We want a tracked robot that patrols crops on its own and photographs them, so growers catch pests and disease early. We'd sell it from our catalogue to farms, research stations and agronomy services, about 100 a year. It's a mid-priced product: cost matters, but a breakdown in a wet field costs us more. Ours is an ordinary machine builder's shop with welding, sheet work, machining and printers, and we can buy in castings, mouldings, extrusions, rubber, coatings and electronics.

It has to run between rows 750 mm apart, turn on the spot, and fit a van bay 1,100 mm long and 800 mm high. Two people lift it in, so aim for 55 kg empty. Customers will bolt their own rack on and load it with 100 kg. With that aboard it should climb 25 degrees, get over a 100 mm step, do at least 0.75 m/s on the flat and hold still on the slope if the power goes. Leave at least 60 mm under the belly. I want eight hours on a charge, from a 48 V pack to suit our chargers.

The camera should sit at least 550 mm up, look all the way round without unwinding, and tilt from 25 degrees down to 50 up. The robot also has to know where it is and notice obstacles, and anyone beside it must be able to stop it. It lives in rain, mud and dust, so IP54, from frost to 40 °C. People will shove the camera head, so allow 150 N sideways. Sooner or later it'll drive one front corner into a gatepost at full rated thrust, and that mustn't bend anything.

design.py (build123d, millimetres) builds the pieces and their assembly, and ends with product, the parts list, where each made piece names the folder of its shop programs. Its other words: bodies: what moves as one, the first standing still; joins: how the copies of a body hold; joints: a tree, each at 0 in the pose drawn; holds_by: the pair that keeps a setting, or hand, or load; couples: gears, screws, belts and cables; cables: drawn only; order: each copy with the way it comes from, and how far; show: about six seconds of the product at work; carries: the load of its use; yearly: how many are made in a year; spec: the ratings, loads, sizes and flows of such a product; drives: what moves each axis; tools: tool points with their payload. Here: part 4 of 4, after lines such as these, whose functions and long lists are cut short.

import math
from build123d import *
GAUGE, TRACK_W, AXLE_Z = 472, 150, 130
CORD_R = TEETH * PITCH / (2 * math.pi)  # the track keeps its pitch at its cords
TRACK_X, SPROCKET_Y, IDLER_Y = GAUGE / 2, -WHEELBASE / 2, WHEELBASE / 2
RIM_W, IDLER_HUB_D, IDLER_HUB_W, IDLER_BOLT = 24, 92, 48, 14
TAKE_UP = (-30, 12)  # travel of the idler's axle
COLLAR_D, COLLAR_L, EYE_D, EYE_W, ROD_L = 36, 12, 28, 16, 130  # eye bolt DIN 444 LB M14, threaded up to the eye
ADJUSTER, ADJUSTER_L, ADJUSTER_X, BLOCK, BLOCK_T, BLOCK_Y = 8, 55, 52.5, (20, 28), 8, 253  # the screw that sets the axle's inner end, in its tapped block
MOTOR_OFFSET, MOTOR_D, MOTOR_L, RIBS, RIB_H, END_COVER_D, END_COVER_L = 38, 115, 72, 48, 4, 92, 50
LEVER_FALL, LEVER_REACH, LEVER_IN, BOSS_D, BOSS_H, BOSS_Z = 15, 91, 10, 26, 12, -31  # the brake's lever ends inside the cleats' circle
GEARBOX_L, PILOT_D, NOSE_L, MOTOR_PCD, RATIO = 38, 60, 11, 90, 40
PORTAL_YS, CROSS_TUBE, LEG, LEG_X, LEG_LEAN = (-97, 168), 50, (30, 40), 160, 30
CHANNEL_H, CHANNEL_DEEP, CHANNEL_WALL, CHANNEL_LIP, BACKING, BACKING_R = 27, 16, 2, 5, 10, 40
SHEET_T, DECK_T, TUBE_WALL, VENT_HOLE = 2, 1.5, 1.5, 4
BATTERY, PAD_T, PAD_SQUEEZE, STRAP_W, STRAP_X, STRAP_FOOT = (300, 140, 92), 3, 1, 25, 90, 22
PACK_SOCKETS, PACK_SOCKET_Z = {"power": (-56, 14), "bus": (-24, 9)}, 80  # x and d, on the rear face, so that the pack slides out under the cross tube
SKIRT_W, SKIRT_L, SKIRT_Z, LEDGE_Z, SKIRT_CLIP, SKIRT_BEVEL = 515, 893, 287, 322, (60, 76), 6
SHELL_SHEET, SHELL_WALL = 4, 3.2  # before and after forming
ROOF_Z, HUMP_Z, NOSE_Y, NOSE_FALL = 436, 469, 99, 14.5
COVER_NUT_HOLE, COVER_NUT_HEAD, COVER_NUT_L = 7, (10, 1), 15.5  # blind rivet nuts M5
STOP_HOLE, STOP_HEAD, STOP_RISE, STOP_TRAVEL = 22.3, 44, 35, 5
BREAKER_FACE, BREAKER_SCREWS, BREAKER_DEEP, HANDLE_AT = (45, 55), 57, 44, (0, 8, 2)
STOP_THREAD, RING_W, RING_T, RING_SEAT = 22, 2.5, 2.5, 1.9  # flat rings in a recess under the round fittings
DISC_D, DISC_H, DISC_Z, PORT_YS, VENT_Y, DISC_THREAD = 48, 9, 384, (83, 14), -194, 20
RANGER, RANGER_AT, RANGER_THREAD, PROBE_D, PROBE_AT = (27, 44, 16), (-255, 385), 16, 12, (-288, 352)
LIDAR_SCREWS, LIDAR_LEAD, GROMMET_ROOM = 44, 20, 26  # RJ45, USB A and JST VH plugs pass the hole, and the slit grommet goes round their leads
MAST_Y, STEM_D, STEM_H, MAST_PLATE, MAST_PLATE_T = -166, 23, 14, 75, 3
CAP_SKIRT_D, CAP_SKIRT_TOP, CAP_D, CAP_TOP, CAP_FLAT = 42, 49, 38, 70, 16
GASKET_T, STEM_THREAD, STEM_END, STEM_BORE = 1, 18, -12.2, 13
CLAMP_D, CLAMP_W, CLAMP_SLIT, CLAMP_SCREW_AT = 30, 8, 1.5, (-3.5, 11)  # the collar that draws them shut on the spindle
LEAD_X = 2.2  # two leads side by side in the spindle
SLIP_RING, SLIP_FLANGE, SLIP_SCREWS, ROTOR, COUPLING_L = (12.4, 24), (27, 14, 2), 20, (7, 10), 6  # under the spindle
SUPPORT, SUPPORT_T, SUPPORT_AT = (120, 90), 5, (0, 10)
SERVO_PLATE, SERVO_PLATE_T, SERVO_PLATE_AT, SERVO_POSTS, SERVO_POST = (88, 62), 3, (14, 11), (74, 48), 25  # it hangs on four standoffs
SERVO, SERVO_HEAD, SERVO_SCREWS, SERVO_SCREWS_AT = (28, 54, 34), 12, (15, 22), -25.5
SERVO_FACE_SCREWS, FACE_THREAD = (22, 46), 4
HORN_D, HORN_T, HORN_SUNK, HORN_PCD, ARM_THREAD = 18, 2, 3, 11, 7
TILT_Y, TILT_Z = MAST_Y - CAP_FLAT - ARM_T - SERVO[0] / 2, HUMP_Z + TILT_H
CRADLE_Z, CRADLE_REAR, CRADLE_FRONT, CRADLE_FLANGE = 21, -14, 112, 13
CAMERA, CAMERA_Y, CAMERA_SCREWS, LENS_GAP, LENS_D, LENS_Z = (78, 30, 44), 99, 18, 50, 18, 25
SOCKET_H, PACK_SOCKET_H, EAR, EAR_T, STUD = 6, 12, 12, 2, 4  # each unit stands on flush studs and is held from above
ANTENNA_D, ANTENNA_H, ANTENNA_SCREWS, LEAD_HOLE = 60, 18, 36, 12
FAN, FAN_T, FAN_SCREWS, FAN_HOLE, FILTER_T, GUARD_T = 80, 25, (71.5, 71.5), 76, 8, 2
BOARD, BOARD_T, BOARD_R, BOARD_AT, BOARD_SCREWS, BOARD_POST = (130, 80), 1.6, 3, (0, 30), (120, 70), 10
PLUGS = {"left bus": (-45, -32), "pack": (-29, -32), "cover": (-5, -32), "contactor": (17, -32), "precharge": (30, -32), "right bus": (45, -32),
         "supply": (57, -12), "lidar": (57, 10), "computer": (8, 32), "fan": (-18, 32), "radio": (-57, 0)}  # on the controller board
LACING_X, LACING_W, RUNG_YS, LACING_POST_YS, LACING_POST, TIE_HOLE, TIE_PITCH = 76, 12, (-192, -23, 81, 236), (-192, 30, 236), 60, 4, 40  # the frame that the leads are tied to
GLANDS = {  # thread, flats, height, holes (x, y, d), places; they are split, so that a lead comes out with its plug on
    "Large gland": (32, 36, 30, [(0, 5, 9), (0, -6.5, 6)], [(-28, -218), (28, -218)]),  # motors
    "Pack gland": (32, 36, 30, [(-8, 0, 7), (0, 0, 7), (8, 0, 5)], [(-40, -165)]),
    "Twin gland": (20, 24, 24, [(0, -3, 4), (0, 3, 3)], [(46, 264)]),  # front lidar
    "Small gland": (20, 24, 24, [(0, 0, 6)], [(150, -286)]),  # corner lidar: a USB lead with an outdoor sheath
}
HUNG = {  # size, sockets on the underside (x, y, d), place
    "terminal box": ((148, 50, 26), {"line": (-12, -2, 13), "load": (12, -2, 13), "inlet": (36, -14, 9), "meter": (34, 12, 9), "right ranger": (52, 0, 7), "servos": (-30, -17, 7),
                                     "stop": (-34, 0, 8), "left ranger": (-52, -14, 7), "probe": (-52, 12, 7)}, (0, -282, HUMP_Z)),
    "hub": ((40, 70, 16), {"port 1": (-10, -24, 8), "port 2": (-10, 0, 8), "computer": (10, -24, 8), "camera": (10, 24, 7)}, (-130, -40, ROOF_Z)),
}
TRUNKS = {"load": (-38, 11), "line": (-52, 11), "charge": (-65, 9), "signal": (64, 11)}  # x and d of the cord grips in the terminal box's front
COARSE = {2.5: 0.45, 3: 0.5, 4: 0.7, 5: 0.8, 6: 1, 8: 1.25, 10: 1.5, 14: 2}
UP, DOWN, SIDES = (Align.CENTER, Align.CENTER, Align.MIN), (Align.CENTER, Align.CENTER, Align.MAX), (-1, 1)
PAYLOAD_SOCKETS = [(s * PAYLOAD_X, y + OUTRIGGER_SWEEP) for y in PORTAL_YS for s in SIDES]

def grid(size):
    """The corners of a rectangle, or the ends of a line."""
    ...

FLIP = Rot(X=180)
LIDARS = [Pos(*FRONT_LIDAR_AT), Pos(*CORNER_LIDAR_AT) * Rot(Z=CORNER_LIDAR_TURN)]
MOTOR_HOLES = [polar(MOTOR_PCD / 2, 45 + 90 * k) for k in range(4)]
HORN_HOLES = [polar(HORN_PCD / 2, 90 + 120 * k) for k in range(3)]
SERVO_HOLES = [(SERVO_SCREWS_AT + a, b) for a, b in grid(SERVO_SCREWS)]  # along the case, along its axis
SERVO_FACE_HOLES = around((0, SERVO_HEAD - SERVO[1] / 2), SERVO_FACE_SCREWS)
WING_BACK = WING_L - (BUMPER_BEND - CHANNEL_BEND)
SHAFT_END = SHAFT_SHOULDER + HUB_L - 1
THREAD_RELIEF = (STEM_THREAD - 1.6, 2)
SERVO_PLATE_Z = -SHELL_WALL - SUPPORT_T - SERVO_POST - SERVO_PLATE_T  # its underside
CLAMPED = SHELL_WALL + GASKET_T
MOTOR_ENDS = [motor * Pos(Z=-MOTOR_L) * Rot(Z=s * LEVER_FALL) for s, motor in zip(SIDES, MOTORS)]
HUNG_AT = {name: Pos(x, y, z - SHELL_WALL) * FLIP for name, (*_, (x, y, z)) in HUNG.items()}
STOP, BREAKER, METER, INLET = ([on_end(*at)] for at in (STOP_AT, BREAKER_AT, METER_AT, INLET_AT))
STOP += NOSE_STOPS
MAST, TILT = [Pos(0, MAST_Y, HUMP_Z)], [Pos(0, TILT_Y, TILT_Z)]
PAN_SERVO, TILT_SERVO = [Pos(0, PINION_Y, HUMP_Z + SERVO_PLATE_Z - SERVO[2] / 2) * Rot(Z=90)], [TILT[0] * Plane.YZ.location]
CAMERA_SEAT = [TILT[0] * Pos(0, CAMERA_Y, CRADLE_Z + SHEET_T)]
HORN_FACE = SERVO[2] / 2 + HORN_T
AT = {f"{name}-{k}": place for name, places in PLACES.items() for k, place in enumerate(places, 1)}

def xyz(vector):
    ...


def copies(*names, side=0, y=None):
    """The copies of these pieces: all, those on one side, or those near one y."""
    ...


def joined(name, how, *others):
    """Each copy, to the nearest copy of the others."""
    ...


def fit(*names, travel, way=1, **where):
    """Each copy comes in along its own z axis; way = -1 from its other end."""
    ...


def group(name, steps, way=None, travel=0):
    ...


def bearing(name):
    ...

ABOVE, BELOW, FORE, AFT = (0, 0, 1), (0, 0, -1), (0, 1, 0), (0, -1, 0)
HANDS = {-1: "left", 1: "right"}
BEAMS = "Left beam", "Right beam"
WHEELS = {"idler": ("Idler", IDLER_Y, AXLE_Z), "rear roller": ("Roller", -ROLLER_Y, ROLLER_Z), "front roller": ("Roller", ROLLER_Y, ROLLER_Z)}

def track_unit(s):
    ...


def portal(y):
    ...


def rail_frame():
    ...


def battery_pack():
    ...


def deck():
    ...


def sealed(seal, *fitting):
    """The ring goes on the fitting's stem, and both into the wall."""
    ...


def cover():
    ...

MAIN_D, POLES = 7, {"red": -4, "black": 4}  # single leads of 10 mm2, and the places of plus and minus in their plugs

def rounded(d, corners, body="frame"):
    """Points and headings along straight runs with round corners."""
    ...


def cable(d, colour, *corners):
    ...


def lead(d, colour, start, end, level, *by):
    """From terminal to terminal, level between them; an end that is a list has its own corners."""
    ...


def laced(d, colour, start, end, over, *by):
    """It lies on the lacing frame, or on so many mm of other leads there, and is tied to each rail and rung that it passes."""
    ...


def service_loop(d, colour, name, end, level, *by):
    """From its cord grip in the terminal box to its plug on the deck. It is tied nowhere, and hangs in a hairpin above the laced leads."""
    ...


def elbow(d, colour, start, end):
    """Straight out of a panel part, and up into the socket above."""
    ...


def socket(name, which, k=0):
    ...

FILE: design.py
def under(name, which):
    (_, _, height), sockets, _ = HUNG[name]
    return HUNG_AT[name] * Pos(*sockets[which][:2], height + SOCKET_H)


def trunk(name):
    _, length, height = HUNG["terminal box"][0]
    return HUNG_AT["terminal box"] * Pos(TRUNKS[name][0], -length / 2 - SOCKET_H, height / 2) * Rot(X=90)


def plug(name):
    return AT["Controller board-1"] * Pos(*PLUGS[name], BOARD_T)


def behind(copy, depth, x=0, y=0):
    return AT[copy] * Pos(x, y, -depth) * FLIP


def bore(name, k, hole):
    *_, holes, places = GLANDS[name]
    return places[k][0] + holes[hole][0], places[k][1] + holes[hole][1]


def under_deck(at, way, z, gland):
    """From a terminal below the deck, along at one height, and up through a gland."""
    return [tuple(at), tuple(at + way * ((z - at.Z) / way.Z)), (*gland, z)]


def from_motor(k, hole):
    along, z = ((-5, 232), (6, 246))[hole]
    boss = MOTOR_ENDS[k] * Pos(-SIDES[k] * (END_COVER_D / 2 + BOSS_H), 0, BOSS_Z + along)
    return under_deck(boss.position, boss.x_axis.direction * -SIDES[k], z, bore("Large gland", k, hole))


def from_lidar(k, gland, hole=0):
    aside = -0.6 * GLANDS[gland][3][hole][1]
    return under_deck(LIDARS[k].position + Vector(0, aside, LEDGE_Z), Vector(BELOW), SKIRT_Z + 3 + 5 * hole, bore(gland, 0, hole))


def from_pack(name, hole, aside=0):
    """Back through the rear portal, and up through a gland."""
    x, y, z = (AT["Battery-1"] * Pos(PACK_SOCKETS[name][0] + aside, -BATTERY[1] / 2 - PACK_SOCKET_H, PACK_SOCKET_Z)).position
    return [(x, y, z), (x, y - 30, z), (*bore("Pack gland", 0, hole), z)]


def slip_ring(x):
    return behind("Slip ring body-1", SLIP_RING[1], x)


def up_the_mast(x, corners, *tilting):
    """From the slip ring's rotor through the spindle, with which it turns, and round the right side of the tilt arm."""
    through = rounded(3, [(x, MAST_Y, HUMP_Z + SERVO_PLATE_Z + ROTOR[1]), *corners], "pan") + (rounded(3, tilting, "tilt") if tilting else [])
    return {"d": 3, "finish": "black rubber", "through": through}


LOOP_X, LOOP_Z, SERVO_SOCKET_Z, CAMERA_LEAD_Z = 27, HUMP_Z + CAP_TOP + 13, TILT_Z - 30, TILT_Z + 10.5
SERVO_LOOP = [(LEAD_X, MAST_Y, LOOP_Z), (LOOP_X + 3, MAST_Y - 2, LOOP_Z), (LOOP_X + 3, TILT_Y, SERVO_SOCKET_Z), (SERVO[2] / 2 - 2, TILT_Y, SERVO_SOCKET_Z)]
CAMERA_LOOP = [(-LEAD_X, MAST_Y, LOOP_Z + 4), (LOOP_X, MAST_Y - 6, LOOP_Z + 4), (LOOP_X, TILT_Y - 3, LOOP_Z + 4), (LOOP_X, TILT_Y - 3, LOOP_Z + 16)]
CAMERA_TAIL = [(LOOP_X, TILT_Y + y, z) for y, z in ((22, CAMERA_LEAD_Z), (CAMERA_Y, CAMERA_LEAD_Z), (CAMERA_Y, TILT_Z + CRADLE_Z + SHEET_T))]
POWER_LOOP = [(-20, 45), (-92, 45)]
UNDER_FRAME = -SHEET_T - 3  # the antennas' leads hang under the frame, and the pack's bus under them

# Supply rails; each cable has both poles, but the 40 A path and the meter have single wires
#   48 V, 40 A: pack, 40 A fuse, breaker, contactor (10 mm2: 3.6 W/m, a rise of 13 K), then a 30 A fuse for each driver (2 x 2.5 mm2, 15 A, 30 A peak); all in silicone for 180 C.
#     The breaker's two poles lie in series in the plus, so that only line and load go up to the cover; the minus stays on the deck.
#     The precharge unit lies across the contactor: it charges the drivers' 2 mF through 47 ohm (1.2 A) for 0.5 s, and the contactor closes once they report 90%.
#     The converters (7.5 A fuse) and the meter (1 A fuse) tap off before the contactor; the meter takes its minus from the charge lead.
#     The inlet charges the pack at 10 A (2 x 1.5 mm2, a lead of its own) through a diode, which keeps its open pins dead, and a 15 A fuse.
#   19 V, 5 A: converter to computer, whose USB feeds camera, corner lidar, receiver, inertial unit, modem, hub and data ports with 5 V.
#   12 V, 6 A: converter to controller board; a 5 A fuse and a relay for the servos (2 A peak each), a 1 A fuse for the front lidar, a 2 A fuse for coils, fan, rangers and radio.
#   3.3 V, 0.1 A: the board's regulator, for its controller and the humidity probe.
# Loads and inputs
#   Track motors: own driver, three phases of 2.5 mm2; brakes: that driver's brake output, a pair in the same cable.
#   Encoders, Hall sensors and winding thermistors: that driver's sense socket.
#   Drivers, pack and computer: CAN from the board. Pan and tilt servos with their encoders: one serial bus from the board, which goes on over the slip ring.
#   Stop buttons: one contact of each in series with the coils of contactor, precharge relay and servo relay, the others in series in the drivers' enable line; without power the brakes close.
#     Leads of four cores chain the rear button to the left and right ones on the nose; the two cores that come back are crimped through behind the rear and left buttons.
#   Fan, precharge relay, and the other two coils together: a transistor each on the board, which also reads the contactor's auxiliary contact and refuses to start on welded contacts.
#   Radio: a plug on the board. Stop buttons, servos, rangers and probe: the terminal box, and from there one lead to the board.
#   Antennas: RTK receiver. Receiver, inertial unit, modem, both lidars' data and the hub: a socket each on the computer. Camera and data ports: the hub.
# The cover hangs on three latching plugs (power with charge, signal, USB). Their leads are free from end to end, so that it lifts 200 with slack in each, and they are plugged in through that gap.
# The slip ring's leads go up the spindle with bare crimp contacts, and get their plug housings above the cap.
# The fan's 6 L/s through both mats carry 85 W off at a rise of 12 K.
CABLES = [
    *[laced(MAIN_D, colour, from_pack("power", hole, x), socket("fuse block", "pack") * Pos(X=x), 7) for hole, (colour, x) in enumerate(POLES.items())],
    *[laced(MAIN_D, colour, socket("fuse block", "out") * Pos(Y=y), socket("contactor", "line") * Pos(Y=y), 6) for colour, y in POLES.items()],
    laced(7, "red", socket("contactor", "left"), socket("driver", "supply"), 0),
    laced(7, "red", socket("contactor", "right"), socket("driver", "supply", 1), 12),
    laced(4, "red", socket("contactor", "precharge"), socket("precharge", "across"), 0),
    *[laced(9, "black", socket("driver", "motor", k), from_motor(k, 0), 12) for k in (0, 1)],
    *[laced(6, "black", socket("driver", "sense", k), from_motor(k, 1), 0) for k in (0, 1)],
    laced(5, "red", socket("fuse block", "inlet"), socket("diode", "in"), 6),
    laced(5, "red", socket("diode", "out"), socket("fuse block", "charge"), 6),
    laced(5, "red", socket("contactor", "tap"), socket("converter", "in"), 12, (80, -50), (80, 20)),
    laced(5, "red", socket("converter", "on"), socket("converter", "in", 1), 0),
    laced(5, "orange", socket("converter", "out"), plug("supply"), 0),
    laced(4, "orange", socket("converter", "out", 1), socket("computer", "supply"), 3),
    laced(3, "orange", from_lidar(0, "Twin gland", 1), plug("lidar"), 0, (71, 215), (71, 90)),
    laced(4, "yellow", plug("contactor"), socket("contactor", "coil"), 0),
    laced(3, "yellow", plug("precharge"), socket("precharge", "coil"), 6, (71, -40), (71, -140)),
    laced(4, "grey", plug("left bus"), socket("driver", "bus"), 0),
    laced(4, "grey", plug("right bus"), socket("driver", "bus", 1), 0),
    laced(5, "grey", plug("pack"), from_pack("bus", 2), UNDER_FRAME - 5, (-10, -40), (-10, -135)),
    laced(4, "grey", plug("computer"), socket("computer", "bus"), 0),
    laced(3, "black", plug("fan"), [tuple((AT["Fan-1"] * Pos(x - FAN / 2, -25, FAN_T - 5)).position) for x in (0, -16)], 3, (-76, 100)),
    laced(3, "grey", plug("radio"), socket("radio", "data"), 0),
    laced(3, "black", behind("Antenna-1", 8), socket("receiver", "left"), UNDER_FRAME, (-118, -255), (-82, -232), (-82, -23)),
    laced(3, "black", behind("Antenna-2", 8), socket("receiver", "right"), UNDER_FRAME, (118, -255), (82, -232), (82, -23), (-68, -23)),
    laced(4, "blue", socket("receiver", "data"), socket("computer", "receiver"), 6),
    laced(4, "blue", socket("inertial unit", "data"), socket("computer", "inertial"), 6),
    laced(4, "blue", socket("modem", "data"), socket("computer", "modem"), 6),
    laced(4, "black", from_lidar(0, "Twin gland"), socket("computer", "front lidar"), 0),
    laced(6, "black", from_lidar(1, "Small gland"), socket("computer", "corner lidar"), 6, (100, -252), (76, -240), (76, 50)),
    # between deck and cover
    service_loop(MAIN_D, "red", "load", socket("fuse block", "cover") * Pos(3, -7), 421, (-40, -118), *POWER_LOOP),
    service_loop(MAIN_D, "red", "line", socket("fuse block", "cover") * Pos(0, 1), 412, (-46, -118), *POWER_LOOP),
    service_loop(5, "red", "charge", socket("fuse block", "cover") * Pos(-3, 8), 405, (-52, -118), *POWER_LOOP),
    service_loop(7, "yellow", "signal", plug("cover"), 412, (64, -118), (64, 80), (-5, 80)),
    lead(4, "blue", under("hub", "computer"), socket("computer", "cover"), 395, (-135, 165), (-95, 165), (-95, 114)),

    # in the cover
    elbow(MAIN_D, "red", behind("Breaker-1", SHELL_WALL + BREAKER_DEEP, -12, -14), under("terminal box", "line")),
    elbow(MAIN_D, "red", behind("Breaker-1", SHELL_WALL + BREAKER_DEEP, 12, 16), under("terminal box", "load")),
    lead(5, "red", behind("Charge inlet-1", 18), under("terminal box", "inlet"), 385),
    *[lead(2, colour, behind("Meter-1", 20, 3 * s), under("terminal box", "meter") * Pos(2 * s, -2 * s), 410) for s, colour in zip(SIDES, ("black", "red"))],
    lead(4, "yellow", behind("Stop contacts-1", 47, 5), under("terminal box", "stop"), 395),
    lead(4, "yellow", behind("Stop contacts-1", 47, -5), AT["Stop contacts-2"] * Pos(5, 19, -26) * Rot(X=-90), 410, (-91, -236, 404), (-177, -228), (-177, 105)),  # taped along the left flank
    cable(4, "yellow", *[(AT[f"Stop contacts-{k}"] * Pos(x, 0, -26)).position for k, x in ((2, -9.85), (3, 9.85))]),
    lead(3, "grey", behind("Ranger-1", 12), under("terminal box", "left ranger"), 415, (-95, -252)),
    lead(3, "grey", behind("Ranger-2", 12), under("terminal box", "right ranger"), 415, (95, -252)),
    lead(3, "grey", AT["Humidity probe-1"] * Pos(0, 4, -7.6) * Rot(X=-90), under("terminal box", "probe"), 415, (-165, -262, 395), (-98, -262)),
    lead(4, "blue", behind("Data port-1", 6), under("hub", "port 1"), 392),
    lead(4, "blue", behind("Data port-2", 6), under("hub", "port 2"), 388),
    lead(3, "black", under("terminal box", "servos"), behind("Servo case-1", SERVO[2] / 2 - 2, 0, -34), 389),
    lead(3, "black", behind("Servo case-1", SERVO[2] / 2 - 2, 0, -26), slip_ring(LEAD_X), 389),
    lead(3, "black", slip_ring(-LEAD_X), under("hub", "camera"), 397),
    up_the_mast(LEAD_X, SERVO_LOOP),
    up_the_mast(-LEAD_X, CAMERA_LOOP, *CAMERA_TAIL),
]


# ---------------------------------------------------------------- product

def made(material, finish, *names, **more):
    return {name: {"folder": name.lower().replace(" ", "_"), "material": material, "finish": finish, **more} for name in names}


def bought(title, finish, material, grams, *threads):
    return {"bought": title, "finish": finish, "material": material, "grams": grams} | ({"threads": list(threads)} if threads else {})


def standard(title, finish, *names):
    return {name: {"bought": title} | ({"finish": finish} if finish else {}) for name in names}


def thread(d, start, end, male=False, pitch=None):
    return {"male": male, "d": d, "pitch": pitch or COARSE[d], "from": xyz(start), "to": xyz(end)}


def tappings(d, holes, z, to):
    return [thread(d, (*hole, z), (*hole, to)) for hole in holes]


def panel_nut(d, pitch, flats, height, grams):
    return bought(f"thin panel nut M{d}x{pitch}, hexagon {flats}, {height} thick, brass", "nickel", "brass", grams, thread(d, (0, 0, 0), (0, 0, height), pitch=pitch))


def deck_unit(title, grams, material="aluminium"):
    return bought(title, "grey anodised aluminium" if material == "aluminium" else BLACK, material, grams)


def post(length, grams):
    return bought(f"hexagon standoff M4 x {length}, female-female, 7 across flats, brass", "brass", "brass", grams, thread(4, (0, 0, 0), (0, 0, 10)), thread(4, (0, 0, length), (0, 0, length - 10)))


def split_gland(name, grams):
    d, _, _, holes, _ = GLANDS[name]
    cables = " and ".join(str(cable) for *_, cable in holes)
    return bought(f"split cable gland M{d} x 1.5, slit insert for {cables} mm cable, nylon, IP66", BLACK, "PA6", grams, thread(d, (0, 0, -8), (0, 0, 0), True, 1.5))


def blind_nut(d, sheet, length, grams):
    return bought(f"blind rivet nut M{d}, flat head, sheet {sheet}, steel", "zinc steel", "zinc steel", grams, thread(d, (0, 0, 6.5 - length), (0, 0, -length)))


BLACK, BLACK_PAINT, YELLOW_PAINT, ANODISED, BLACKENED, ORANGE = "black plastic", "black paint", "#d9ae00 paint", "black anodised", "blackened steel", "#ff7a1c"
GEAR_MOTOR = "brushless motor 48 V 500 W 3000 rpm with parallel-shaft gearbox 40:1, spring brake 2 N m and encoder, IP65"
SERVO_NAME = "sealed bus servo 12 V, 345:1, 4 N m peak, with a 5 N m overload clutch and a magnetic absolute encoder on its output"
SLIP_RING_NAME = "capsule slip ring 12.4 mm with flange, 12 circuits of 2 A, for USB 2.0"
STOP_NAME = "emergency stop button 22 mm, 44 mm head, twist release, 2 NC, IP65"
BREAKER_NAME = "two-pole DC circuit breaker and main switch 72 V 40 A, sealed front, with panel gasket"
METER_NAME = "battery voltmeter 8 to 100 V, red LED, snap-in, sealed front, with panel gasket"
INLET_NAME = "panel charging socket XT90E, 2 pins, 40 A, potted, with panel gasket"
CAMERA_NAME = "stereo camera 1080p, USB 5 V, IP65"
ROD_PITCH = COARSE[IDLER_BOLT]
PAYLOAD, RATED_TORQUE, PEAK_TORQUE, HAND = 100, 54, 108, 150  # kg, N m at a sprocket, N

PIECES = {
    **made("mild steel S235", BLACK_PAINT, *BEAMS, "Beam end", "Tension web", "Tension sleeve", "Cheek plate", "Adjuster block"),
    **made("structural steel S355", BLACK_PAINT, "Motor plate", "Rail", "Bumper tube", "Bumper gusset"),
    **made("structural steel S355", BLACKENED, "End washer"),
    **made("mild steel S235", YELLOW_PAINT, "Cross tube", "Portal flange", "Strut foot", "Leg", "Top tube", "Upright"),
    **made("structural steel S355", YELLOW_PAINT, "Strut", "Outrigger", "Payload socket"),
    **made("steel C45", BLACKENED, "Sprocket hub", "Axle collar", "Roller bush", "Idler bush", "Pan pinion", "Cover collar"),
    **made("PA6", BLACK, "Sprocket"),
    **made("acetal (POM)", BLACK, "Idler", "Roller"),
    **made("aluminium 6063-T6", ANODISED, "Bumper channel", "Bumper wing", "Stringer"),
    **made("aluminium 6061-T6", ANODISED, "Deck post", "Pan cap", "Mast plate", "Tilt arm"),
    **made("aluminium 6061-T6", "aluminium", "Pan spacer", "Servo plate"),
    **made("aluminium 6061-T6", ANODISED, "Pan housing", threads=[thread(STEM_THREAD, (0, 0, STEM_END), (0, 0, GASKET_T - THREAD_RELIEF[1]), True, 1)]),
    **made("aluminium 5052-H32", "aluminium", "Mast support", threads=[thread(STEM_THREAD, (0, 0, SUPPORT_T), (0, 0, 0), pitch=1)]),
    **made("stainless steel 303", "stainless steel", "Pan spindle"),
    **made("aluminium 5052-H32", YELLOW_PAINT, "Battery tray"),
    **made("aluminium 5052-H32", "aluminium", "Battery strap", "Antenna bridge"),
    **made("aluminium 5052-H32", BLACK_PAINT, "Lacing frame"),
    **made("aluminium 5052-H32", ANODISED, "Deck"),
    **made("aluminium 5052-H32", ORANGE + " paint", "Cradle"),
    **made("foam", "black foam", "Battery pad"),
    **made("ASA", ORANGE + " plastic", "Skirt", "Cover"),
    **made("PA12", ORANGE + " paint", "Hood"),
    **made("brass C360", "brass", "Pan wheel"),
    **made("FR4", "green", "Controller board"),

    "Track": bought("endless rubber track 150 x 69 x 28, corded drive belt with two lug rows", "black rubber", "rubber NR", 5500),
    "Gearbox case": bought(GEAR_MOTOR, BLACK_PAINT, "aluminium", 900, *tappings(8, MOTOR_HOLES, 0, -18)),
    "Gearbox shaft": bought(GEAR_MOTOR, "steel", "steel", 690, *tappings(8, [(0, 0)], SHAFT_END, SHAFT_END - 22)),
    "Motor housing": bought(GEAR_MOTOR, BLACK_PAINT, "aluminium", 520),
    "Motor stator": bought(GEAR_MOTOR, "copper", "steel", 1100),
    "Motor rotor": bought(GEAR_MOTOR, "steel", "steel", 680),
    "Motor encoder": bought(GEAR_MOTOR, "green plastic", "PBT", 45),
    "Motor brake": bought(GEAR_MOTOR, "zinc steel", "steel", 600),
    "Left end cover": bought(GEAR_MOTOR, BLACK, "PA6", 90),
    "Right end cover": bought(GEAR_MOTOR, BLACK, "PA6", 90),
    "Release lever": bought(GEAR_MOTOR, BLACKENED, "steel", 11),
    "Servo case": bought(SERVO_NAME, ANODISED, "aluminium", 78, *[thread(3, (SERVO[0] / 2, y, z), (SERVO[0] / 2 - 6, y, z)) for y, z in SERVO_HOLES],
                         *tappings(2.5, SERVO_FACE_HOLES, SERVO[2] / 2, SERVO[2] / 2 - FACE_THREAD)),
    "Servo output": bought(SERVO_NAME, ANODISED, "aluminium", 8, *[tap for s in SIDES for tap in tappings(2.5, HORN_HOLES, s * HORN_FACE, s * (SERVO[2] / 2 - HORN_SUNK))]),
    "Slip ring body": bought(SLIP_RING_NAME, BLACK, "PC", 6),
    "Slip ring rotor": bought(SLIP_RING_NAME, BLACK, "PC", 3),
    "Battery": bought("sealed lithium battery pack 48 V 25 Ah, 40 A, 70 A for 10 s, with protection board, thermistors and heater", BLACK, "ABS", 5500),
    "Motor driver": deck_unit("brushless motor driver 48 V, 15 A, 30 A peak, CAN, with encoder input and a brake output that drops to holding current", 380),
    "Converter 12 V": deck_unit("isolated DC-DC converter 48 V to 12 V 6 A, fused", 220),
    "Converter 19 V": deck_unit("isolated DC-DC converter 48 V to 19 V 5 A, fused", 220),
    "Contactor": deck_unit("DC contactor 72 V 80 A with auxiliary contact, coil 12 V 4 W, on a terminal block with fuses of 2 x 30 A and 7.5 A", 200, "PA6"),
    "Precharge unit": deck_unit("precharge unit 72 V: relay with 12 V coil and 47 ohm 25 W resistor", 45),
    "Terminal box": deck_unit("terminal box with six 57 A and twenty 10 A spring terminals, a 1 A fuse and cord grips", 130, "ABS"),
    "USB hub": deck_unit("USB hub 5 V with three locking ports", 30, "ABS"),
    "Fuse block": deck_unit("fuse block 58 V with 40 A main fuse and 15 A charge fuse", 80, "PA6"),
    "Charge diode": deck_unit("ideal diode module 80 V 20 A", 40),
    "Computer": deck_unit("fanless edge computer 19 V 25 W with CAN, Ethernet and USB", 620),
    "RTK receiver": deck_unit("RTK satellite receiver for two antennas, USB 5 V", 70),
    "Inertial unit": deck_unit("six-axis inertial sensor, USB 5 V", 35),
    "Modem": deck_unit("4G and Wi-Fi modem with built-in antennas, USB 5 V", 90, "ABS"),
    "Radio receiver": deck_unit("radio control receiver 2.4 GHz, 12 V", 20, "ABS"),
    "Antenna": bought("multi-band satellite antenna 60 mm, 3.3 V", "white plastic", "ASA", 75, *tappings(4, grid((ANTENNA_SCREWS, 0)), 0, 8)),
    "Front lidar": bought("3D lidar 12 V 6.5 W with a supply lead and an Ethernet lead, IP67", BLACK, "aluminium", 265, *tappings(4, grid((LIDAR_SCREWS, 0)), 0, 9)),
    "Corner lidar": bought("2D scanning lidar 5 V 1.5 W, USB, IP65", BLACK, "PC", 60, *tappings(4, grid((LIDAR_SCREWS, 0)), 0, 9)),
    "Camera": bought(CAMERA_NAME, ANODISED, "aluminium", 105, *tappings(3, grid((CAMERA_SCREWS, 0)), 0, 8)),
    "Lens": bought(CAMERA_NAME, "clear", "glass", 1),
    "Fan": bought("axial fan 80 x 80 x 25, 12 V 2.2 W, 64 m3/h", BLACK, "PBT", 74),
    "Fan guard": bought("finger guard for an 80 mm fan", BLACK, "PA6", 6),
    "Fan filter": bought("vent grille 80 mm with IP54 filter mat", BLACK, "PA6", 28),
    **{name: bought(f"flat sealing ring {d} x {d + 2 * RING_W:g} x {RING_T}, EPDM", "black rubber", "rubber EPDM", 0.4)
       for name, d in (("Stop ring", STOP_THREAD), ("Port ring", DISC_THREAD), ("Ranger ring", RANGER_THREAD))},
    "Stop body": bought(STOP_NAME, "red plastic", "PA6", 14, thread(STOP_THREAD, (0, 0, -13), (0, 0, 0), True, 1.5)),
    "Stop head": bought(STOP_NAME, "#f0283a plastic", "PA6", 14),
    "Stop contacts": bought(STOP_NAME, "grey plastic", "PA6", 28),
    "Stop nut": panel_nut(STOP_THREAD, 1.5, 27, 3, 6.4),
    "Breaker": bought(BREAKER_NAME, BLACK, "PA6", 190, *tappings(3, grid((BREAKER_SCREWS, 0)), -CLAMPED, -CLAMPED - 7)),
    "Breaker gasket": bought(BREAKER_NAME, "black rubber", "rubber EPDM", 2.5),
    "Breaker handle": bought(BREAKER_NAME, BLACK, "PA6", 8),
    "Meter": bought(METER_NAME, BLACK, "ABS", 20),
    "Meter glass": bought(METER_NAME, "#3a1214 plastic", "acrylic", 1),
    "Meter gasket": bought(METER_NAME, "black foam", "foam", 0.1),
    "Charge inlet": bought(INLET_NAME, BLACK, "PA6", 12),
    "Inlet gasket": bought(INLET_NAME, "black rubber", "rubber EPDM", 0.8),
    "Data port": bought("panel USB socket M20 with screw cap, IP67", BLACK, "PA6", 24, thread(DISC_THREAD, (0, 0, -14), (0, 0, 0), True, 1.5)),
    "Vent": bought("hooded air vent M20, IP54", BLACK, "PA6", 17, thread(DISC_THREAD, (0, 0, -14), (0, 0, 0), True, 1.5)),
    **{name: panel_nut(20, 1.5, 24, 3, 4.7) for name in ("Port nut", "Twin gland nut", "Small gland nut")},
    "Ranger": bought("ultrasonic range sensor 12 V, echo output 3.3 V, IP67, M16 stem", BLACK, "ABS", 24, thread(RANGER_THREAD, (0, 0, -12), (0, 0, 0), True, 1.5)),
    "Humidity probe": bought("temperature and humidity sensor 3.3 V with filter cap", BLACK, "PC", 3),
    "Ranger nut": panel_nut(RANGER_THREAD, 1.5, 19, 2.8, 2.7),
    "Large gland nut": panel_nut(32, 1.5, 36, 4, 10.8),
    "Large gland": split_gland("Large gland", 34),
    "Pack gland": split_gland("Pack gland", 34),
    "Twin gland": split_gland("Twin gland", 14),
    "Small gland": split_gland("Small gland", 14),
    "Lacing post": post(LACING_POST, 20),
    "Servo post": post(SERVO_POST, 7.3),
    "Skirt washer": bought("large or penny washer ISO7093 M5, 15 x 1, zinc steel", "zinc steel", "mild steel", 1.21),
    "Cover washer": bought("flat sealing washer 8 x 11 x 2, EPDM", "black rubber", "rubber EPDM", 0.1),
    "Stem nut": panel_nut(STEM_THREAD, 1, 24, 4, 8.7),
    "Cover seal": bought("self-adhesive soft EPDM foam sealing strip 10 x 4.8, bevelled", "black foam", "foam", 14),
    "Deck seal": bought("elastic MS polymer sealant, from a cartridge", "black rubber", "rubber", 70),
    "Deck grommet": bought("slit push-in rubber grommet with a barbed cone, 20 mm hole, bore 16, 1.5 mm panel", "black rubber", "rubber", 1.3),
    "Coupling sleeve": bought("silicone sleeve 7 x 9 x 6", "white rubber", "silicone", 0.2),
    "Stem gasket": bought("flat sealing washer 18 x 23 x 1.2, EPDM", "black rubber", "rubber EPDM", 0.3),
    "Eye bolt": bought("eye bolt DIN 444 LB M14 x 130, fully threaded, class 8.8", BLACKENED, "steel", 195, thread(IDLER_BOLT, (0, -ROD_L, 0), (0, -EYE_D, 0), True)),
    "Axle nut": bought("serrated flange nut M14, class 8, DIN 6923", BLACKENED, "steel", 35, thread(IDLER_BOLT, (0, 0, 0), (0, 0, 14))),
    "Bolt sleeve": bought("knurled compression limiter for M10, 14 x 10.5 x 12", "zinc steel", "steel", 6.3),
    "Lead grommet": bought("slit sealing grommet for a 9 mm hole and two 3 mm cables", "black rubber", "rubber EPDM", 0.6),
    "Shaft key": bought("parallel key DIN6885 A 8 x 7 x 45, steel C45", "steel", "steel C45", 19),
    "Circlip": bought("bore circlip DIN 472 32 x 1.2, groove 33.7 x 1.3", BLACKENED, "spring steel", 2.3) | {"flexible": True},
    "Wheel clamp": bought("slit clamp collar 14 x 30 x 8 for an M3 screw, steel", BLACKENED, "steel", 30, thread(3, (CLAMP_SLIT / 2, CLAMP_SCREW_AT[1], CLAMP_W / 2), (CLAMP_W, CLAMP_SCREW_AT[1], CLAMP_W / 2))),
    "Wheel circlip": bought("shaft circlip DIN 471 12 x 1, groove 11.5 x 1.1", BLACKENED, "spring steel", 0.5) | {"flexible": True},
    "Rail nut": blind_nut(6, "0.5-3", 14, 4.28),
    "Tray nut": blind_nut(6, "0.5-3", 14, 4.28),
    "Skirt nut": blind_nut(5, "3-5.5", COVER_NUT_L - COVER_NUT_HEAD[1], 2.21),
    **standard("BEARING 6201", None, *bearing("Roller")),
    **standard("BEARING 6004", None, *bearing("Idler")),
    **standard("BEARING 6804", None, *bearing("Pan")),
    **standard("ORING 35x1.5", None, "Pan seal"),
    **standard("CLINCH M6", None, "Beam nut"),
    **standard("STUD M5x12", None, "Strap stud"),
    **standard("STUD M4x10", None, "Deck stud", "Support stud"),
    **standard("STANDOFF M5x28", None, "Skirt standoff"),
    **standard("STANDOFF M3x10", None, "Board standoff"),
    **standard("INSERT M3x6", None, "Hood insert"),
    # screws that don't run in a lock nut have a locking patch, DIN 267-28, which also seals the thread
    **standard("ISO4017 M14x140", BLACKENED, "Axle bolt"),
    **standard("ISO4017 M8x55", BLACKENED, "Adjuster"),
    **standard("ISO7040 M14", BLACKENED, "Tension nut"),
    **standard("ISO4017 M10x25", BLACKENED, "Sprocket bolt"),
    **standard("ISO4017 M8x90", BLACKENED, "Roller bolt"),
    **standard("ISO7040 M8", BLACKENED, "Roller nut"),
    **standard("ISO4017 M8x20", BLACKENED, "Motor bolt"),
    **standard("ISO4017 M8x25", BLACKENED, "End bolt"),
    **standard("ISO4017 M6x12", BLACKENED, "Portal bolt", "Strut bolt"),
    **standard("ISO4017 M6x20", BLACKENED, "Tray bolt"),
    **standard("ISO4762 M6x20", BLACKENED, "Rail screw"),
    **standard("ISO4762 M5x25", BLACKENED, "Cover screw"),
    **standard("ISO7380 M6x12", BLACKENED, "Post screw"),
    **standard("ISO7380 M6x16", BLACKENED, "Deck screw"),
    **standard("ISO7380 M5x12", BLACKENED, "Skirt screw"),
    **standard("ISO7089 M10", BLACKENED, "Sprocket washer"),
    **standard("ISO7040 M5", None, "Strap nut"),
    **standard("TAPPING 4.2x9.5", BLACKENED, "Bumper screw"),
    **standard("ISO7380 M4x8", BLACKENED, "Antenna screw", "Lacing screw", "Servo plate screw"),
    **standard("ISO7380 M4x12", BLACKENED, "Lidar screw"),
    **standard("ISO7380 M4x16", BLACKENED, "Outlet screw"),
    **standard("ISO7380 M4x45", BLACKENED, "Fan screw"),
    **standard("ISO10511 M4", None, "Unit nut", "Bridge nut", "Stringer nut", "Fan nut"),
    **standard("ISO4026 M4x10", BLACKENED, "Cap set screw"),
    **standard("ISO4762 M3x10", BLACKENED, "Clamp screw"),
    **standard("ISO7380 M3x5", BLACKENED, "Slip ring screw"),
    **standard("ISO7380 M3x8", BLACKENED, "Board screw", "Breaker screw", "Camera screw", "Hood screw"),
    **standard("ISO7380 M3x12", BLACKENED, "Inlet screw"),
    **standard("ISO4032 M3", None, "Inlet nut"),
    **standard("ISO4762 M3x8", BLACKENED, "Foot screw"),
    **standard("ISO4762 M3x10", BLACKENED, "Arm screw", "Tilt servo screw"),
    **standard("ISO7380 M2.5x6", BLACKENED, "Cradle screw", "Pan servo screw"),
    **standard("ISO7380 M2.5x16", BLACKENED, "Pinion screw"),
}


def hinge(name, on, at, axis, **more):
    return {"name": name, "type": "hinge", "on": on, "moves": name, "at": xyz(at), "axis": xyz(axis), **more}


def track_bodies(s, hand):
    return {f"{hand} sprocket": copies("Gearbox shaft", "Shaft key", "Sprocket hub", "Sprocket", "Bolt sleeve", "Sprocket washer", "Sprocket bolt", "End washer", "End bolt", side=s),
            f"{hand} rotor": copies("Motor rotor", side=s),
            f"{hand} tension nut": copies("Tension nut", side=s),
            f"{hand} adjuster": copies("Adjuster", side=s),
            f"{hand} take-up": copies("Idler bush", "Idler bearing inner ring", "Axle bolt", "Axle collar", "Eye bolt", "Axle nut", side=s),
            **{f"{hand} {wheel_name}": copies(name, f"{name} bearing outer ring", side=s, y=y) for wheel_name, (name, y, _) in WHEELS.items()}}


def track_joints(s, hand):
    x, forward = s * TRACK_X, (-1, 0, 0)
    slack, tight = (-end * 360 / ROD_PITCH for end in TAKE_UP)
    back, ahead = (end * 360 / COARSE[ADJUSTER] for end in TAKE_UP)
    return [hinge(f"{hand} sprocket", "frame", (x, SPROCKET_Y, AXLE_Z), forward),
            hinge(f"{hand} rotor", "frame", AT[copies("Motor rotor", side=s)[0]].position, forward),
            {"name": f"{hand} take-up", "type": "slide", "on": "frame", "moves": f"{hand} take-up", "at": [x, IDLER_Y, AXLE_Z], "axis": xyz(FORE), "range": list(TAKE_UP),
             "after": {f"{hand} tension nut": slack, f"{hand} adjuster": back}, "holds_by": copies("Axle collar", side=s)[:1] + copies(*BEAMS, side=s)},
            hinge(f"{hand} tension nut", f"{hand} take-up", AT[copies("Tension nut", side=s)[0]].position, FORE, range=[tight, slack], after={f"{hand} take-up": TAKE_UP[1]})
            | {"type": "screw", "pitch": ROD_PITCH},
            hinge(f"{hand} adjuster", "frame", AT[copies("Adjuster", side=s)[0]].position, FORE, range=[back, ahead], after={f"{hand} take-up": TAKE_UP[1]})
            | {"type": "screw", "pitch": COARSE[ADJUSTER]},
            *[hinge(f"{hand} {wheel_name}", f"{hand} take-up" if name == "Idler" else "frame", (x, y, z), forward) for wheel_name, (name, y, z) in WHEELS.items()]]


def track_couples(s, hand):
    return [{"follows": f"{hand} rotor", "drive": f"{hand} sprocket", "ratio": RATIO, "between": copies("Motor rotor", "Gearbox shaft", side=s), "unit": True},
            *[{"follows": f"{hand} {wheel_name}", "drive": f"{hand} sprocket", "between": copies(name, side=s, y=y) + copies("Sprocket", side=s), "belt": copies("Track", side=s)[0]}
              for wheel_name, (name, y, _) in WHEELS.items()]]


product = {
    "name": "Tracked agricultural inspection robot",
    "yearly": 100,
    "pieces": PIECES,
    "bodies": {
        "frame": copies("Cross tube"),
        **track_bodies(-1, "left"),
        **track_bodies(1, "right"),
        "pan": copies("Pan spindle", "Pan bearing inner ring", "Pan wheel", "Wheel clamp", "Clamp screw", "Wheel circlip", "Coupling sleeve", "Slip ring rotor", "Pan cap", "Cap set screw", "Lead grommet", "Tilt arm", "Arm screw", "Tilt servo screw", "Servo case-2"),
        "pan pinion": copies("Servo output-1", "Pan pinion", "Pinion screw"),
        "tilt": copies("Servo output-2", "Cradle", "Cradle screw", "Camera", "Lens", "Camera screw", "Hood", "Hood insert", "Hood screw"),
        **{f"stop button {k}": [head] for k, head in enumerate(copies("Stop head"), 1)},
        "main switch": copies("Breaker handle"),
    },
    "joins": [
        *joined("Beam end", "weld", *BEAMS), *joined("Motor plate", "weld", *BEAMS), *joined("Tension web", "weld", *BEAMS), *joined("Tension sleeve", "weld", "Tension web"),
        *joined("Portal flange", "weld", "Cross tube"), *joined("Leg", "weld", "Cross tube"), *joined("Leg", "weld", "Top tube"), *joined("Upright", "weld", "Top tube"),
        *joined("Outrigger", "weld", "Upright"),  # TIG all round, leg 2, with the arc held on the plate
        *joined("Strut", "weld", "Cross tube"), *joined("Strut foot", "weld", "Strut"),
        *joined("Payload socket", "weld", "Outrigger"), *joined("Cheek plate", "weld", *BEAMS), *joined("Bumper gusset", "weld", "Bumper tube"),
        *[[block, plate, "weld"] for block, plate in zip(copies("Adjuster block"), copies("Cheek plate"))],
        *[[rail, tube, "weld"] for rail in copies("Rail") for tube in copies("Bumper tube", "Bumper gusset")],
        *joined("Beam nut", "press", *BEAMS), *joined("Strap stud", "press", "Battery tray"),
        *joined("Hood insert", "press", "Hood"),  # melted in
        *joined("Skirt standoff", "press", "Deck"), *joined("Board standoff", "press", "Deck"), *joined("Deck stud", "press", "Deck"), *joined("Support stud", "press", "Mast support"),
        *joined("Rail nut", "crimp", "Top tube"), *joined("Tray nut", "crimp", "Cross tube"), *joined("Skirt nut", "crimp", "Skirt"),
        *[join for name in ("Roller", "Idler") for join in joined(f"{name} bearing outer ring", "press", name)],
        *[[ring, bush, "press"] for name in ("Roller", "Idler") for ring, bush in zip(copies(f"{name} bearing inner ring"), copies(f"{name} bush"))],
        *joined("Pan bearing inner ring", "press", "Pan spindle"), *joined("Wheel clamp", "clamp", "Pan wheel"), *joined("Pan wheel", "clamp", "Pan spindle"),
        *joined("Meter", "snap", "Cover"), *joined("Humidity probe", "glue", "Cover"), *joined("Cover seal", "glue", "Skirt"), *joined("Battery pad", "glue", "Battery tray"),
        *joined("Mast support", "glue", "Cover"), *joined("Terminal box", "glue", "Cover"), *joined("USB hub", "glue", "Cover"),
        *joined("Meter glass", "glue", "Meter"), *joined("Lens", "glue", "Camera"),
        *joined("Bolt sleeve", "press", "Sprocket"), *joined("Lead grommet", "press", "Pan cap"), *joined("Coupling sleeve", "press", "Pan spindle"), *joined("Slip ring rotor", "press", "Coupling sleeve"),
        *joined("Deck grommet", "snap", "Deck"), *joined("Deck seal", "glue", "Deck"), *joined("Deck seal", "glue", "Skirt"),
    ],
    "joints": [
        *track_joints(-1, "left"),
        *track_joints(1, "right"),
        hinge("pan", "frame", MAST[0].position, ABOVE),  # endless, over the slip ring
        hinge("pan pinion", "frame", PAN_SERVO[0].position, ABOVE),
        hinge("tilt", "pan", TILT[0].position, (1, 0, 0), range=[-30, 60]),
        *[{"name": f"stop button {k}", "type": "slide", "on": "frame", "moves": f"stop button {k}", "at": xyz(stop.position), "axis": xyz(-stop.z_axis.direction), "range": [0, STOP_TRAVEL],
           "holds_by": [f"Stop head-{k}", f"Stop body-{k}"]} for k, stop in enumerate(STOP, 1)],
        hinge("main switch", "frame", AT["Breaker handle-1"].position, (1, 0, 0), range=[0, 100], holds_by=["Breaker handle-1", "Breaker-1"]),
    ],
    "couples": [
        *track_couples(-1, "left"),
        *track_couples(1, "right"),
        {"follows": "pan pinion", "drive": "pan", "ratio": -1, "between": ["Pan pinion-1", "Pan wheel-1"]},
    ],
    "drives": [
        *[{"joint": f"{hand} sprocket", "by": copies("Motor stator", "Motor rotor", side=s), "rated": RATED_TORQUE, "peak": PEAK_TORQUE, "speed": 450, "brake": True} for s, hand in HANDS.items()],
        {"joint": "pan", "by": ["Servo case-1", "Servo output-1"], "rated": 1.5, "peak": 4, "speed": 60},
        {"joint": "tilt", "by": ["Servo case-2", "Servo output-2"], "rated": 1.5, "peak": 4, "speed": 60},
    ],
    "tools": [{"on": "Camera-1", "at": xyz((CAMERA_SEAT[0] * Pos(0, CAMERA[1] / 2, LENS_Z)).position), "payload_kg": 0},
              *[{"on": copy, "at": xyz(AT[copy].position)[:2] + [LEDGE_Z], "payload_kg": PAYLOAD / len(PAYLOAD_SOCKETS)} for copy in copies("Payload socket")]],
    "carries": [{"on": copies("Payload socket"), "newtons": round(9.81 * PAYLOAD)}],
    "cables": CABLES,
    "order": [
        {"group": "rear portal", "steps": portal(PORTAL_YS[0])}, {"group": "front portal", "steps": portal(PORTAL_YS[1])}, {"put": ["@rear portal", "@front portal"]},
        *track_unit(-1), *track_unit(1), *fit("Portal bolt", "Strut bolt", travel=150),
        *group("rail frame", rail_frame(), ABOVE, 120), *fit("Rail screw", travel=120),
        *group("battery", battery_pack(), BELOW, 230), *fit("Tray bolt", travel=130),
        *group("deck", deck(), ABOVE, 80), *fit("Deck screw", travel=120),
        *group("cover", cover(), ABOVE, 150), *[step for pair in zip(copies("Cover washer"), copies("Cover collar")) for step in sealed(*pair)], *fit("Cover screw", travel=80),
    ],
    "show": [
        {"move": {"left sprocket": 360, "right sprocket": 360}, "seconds": 1.5, "steady": True},
        {"move": {"pan": 90, "tilt": -30}, "seconds": 1.5},
        {"move": {"pan": -90, "tilt": 30}, "seconds": 2},
        {"move": {"pan": 0, "tilt": 0, "left sprocket": 720, "right sprocket": 0}, "seconds": 1.5},
    ],
    "spec": {"grams": 55000, "volts": 48, "ip": 54, "run_hours": 8,
             "loads": [{"joint": "left sprocket", "newton_metres": PEAK_TORQUE}, {"on": "Hood-1", "newtons": HAND, "way": [1, 0, 0]},
                       {"on": "Bumper wing-1", "newtons": round(2 * 1000 * RATED_TORQUE / CORD_R), "way": xyz(FORE), "at": xyz((AT["Bumper wing-1"] * Pos(WING_BACK - 10, -CHANNEL_DEEP)).position)}]},
}
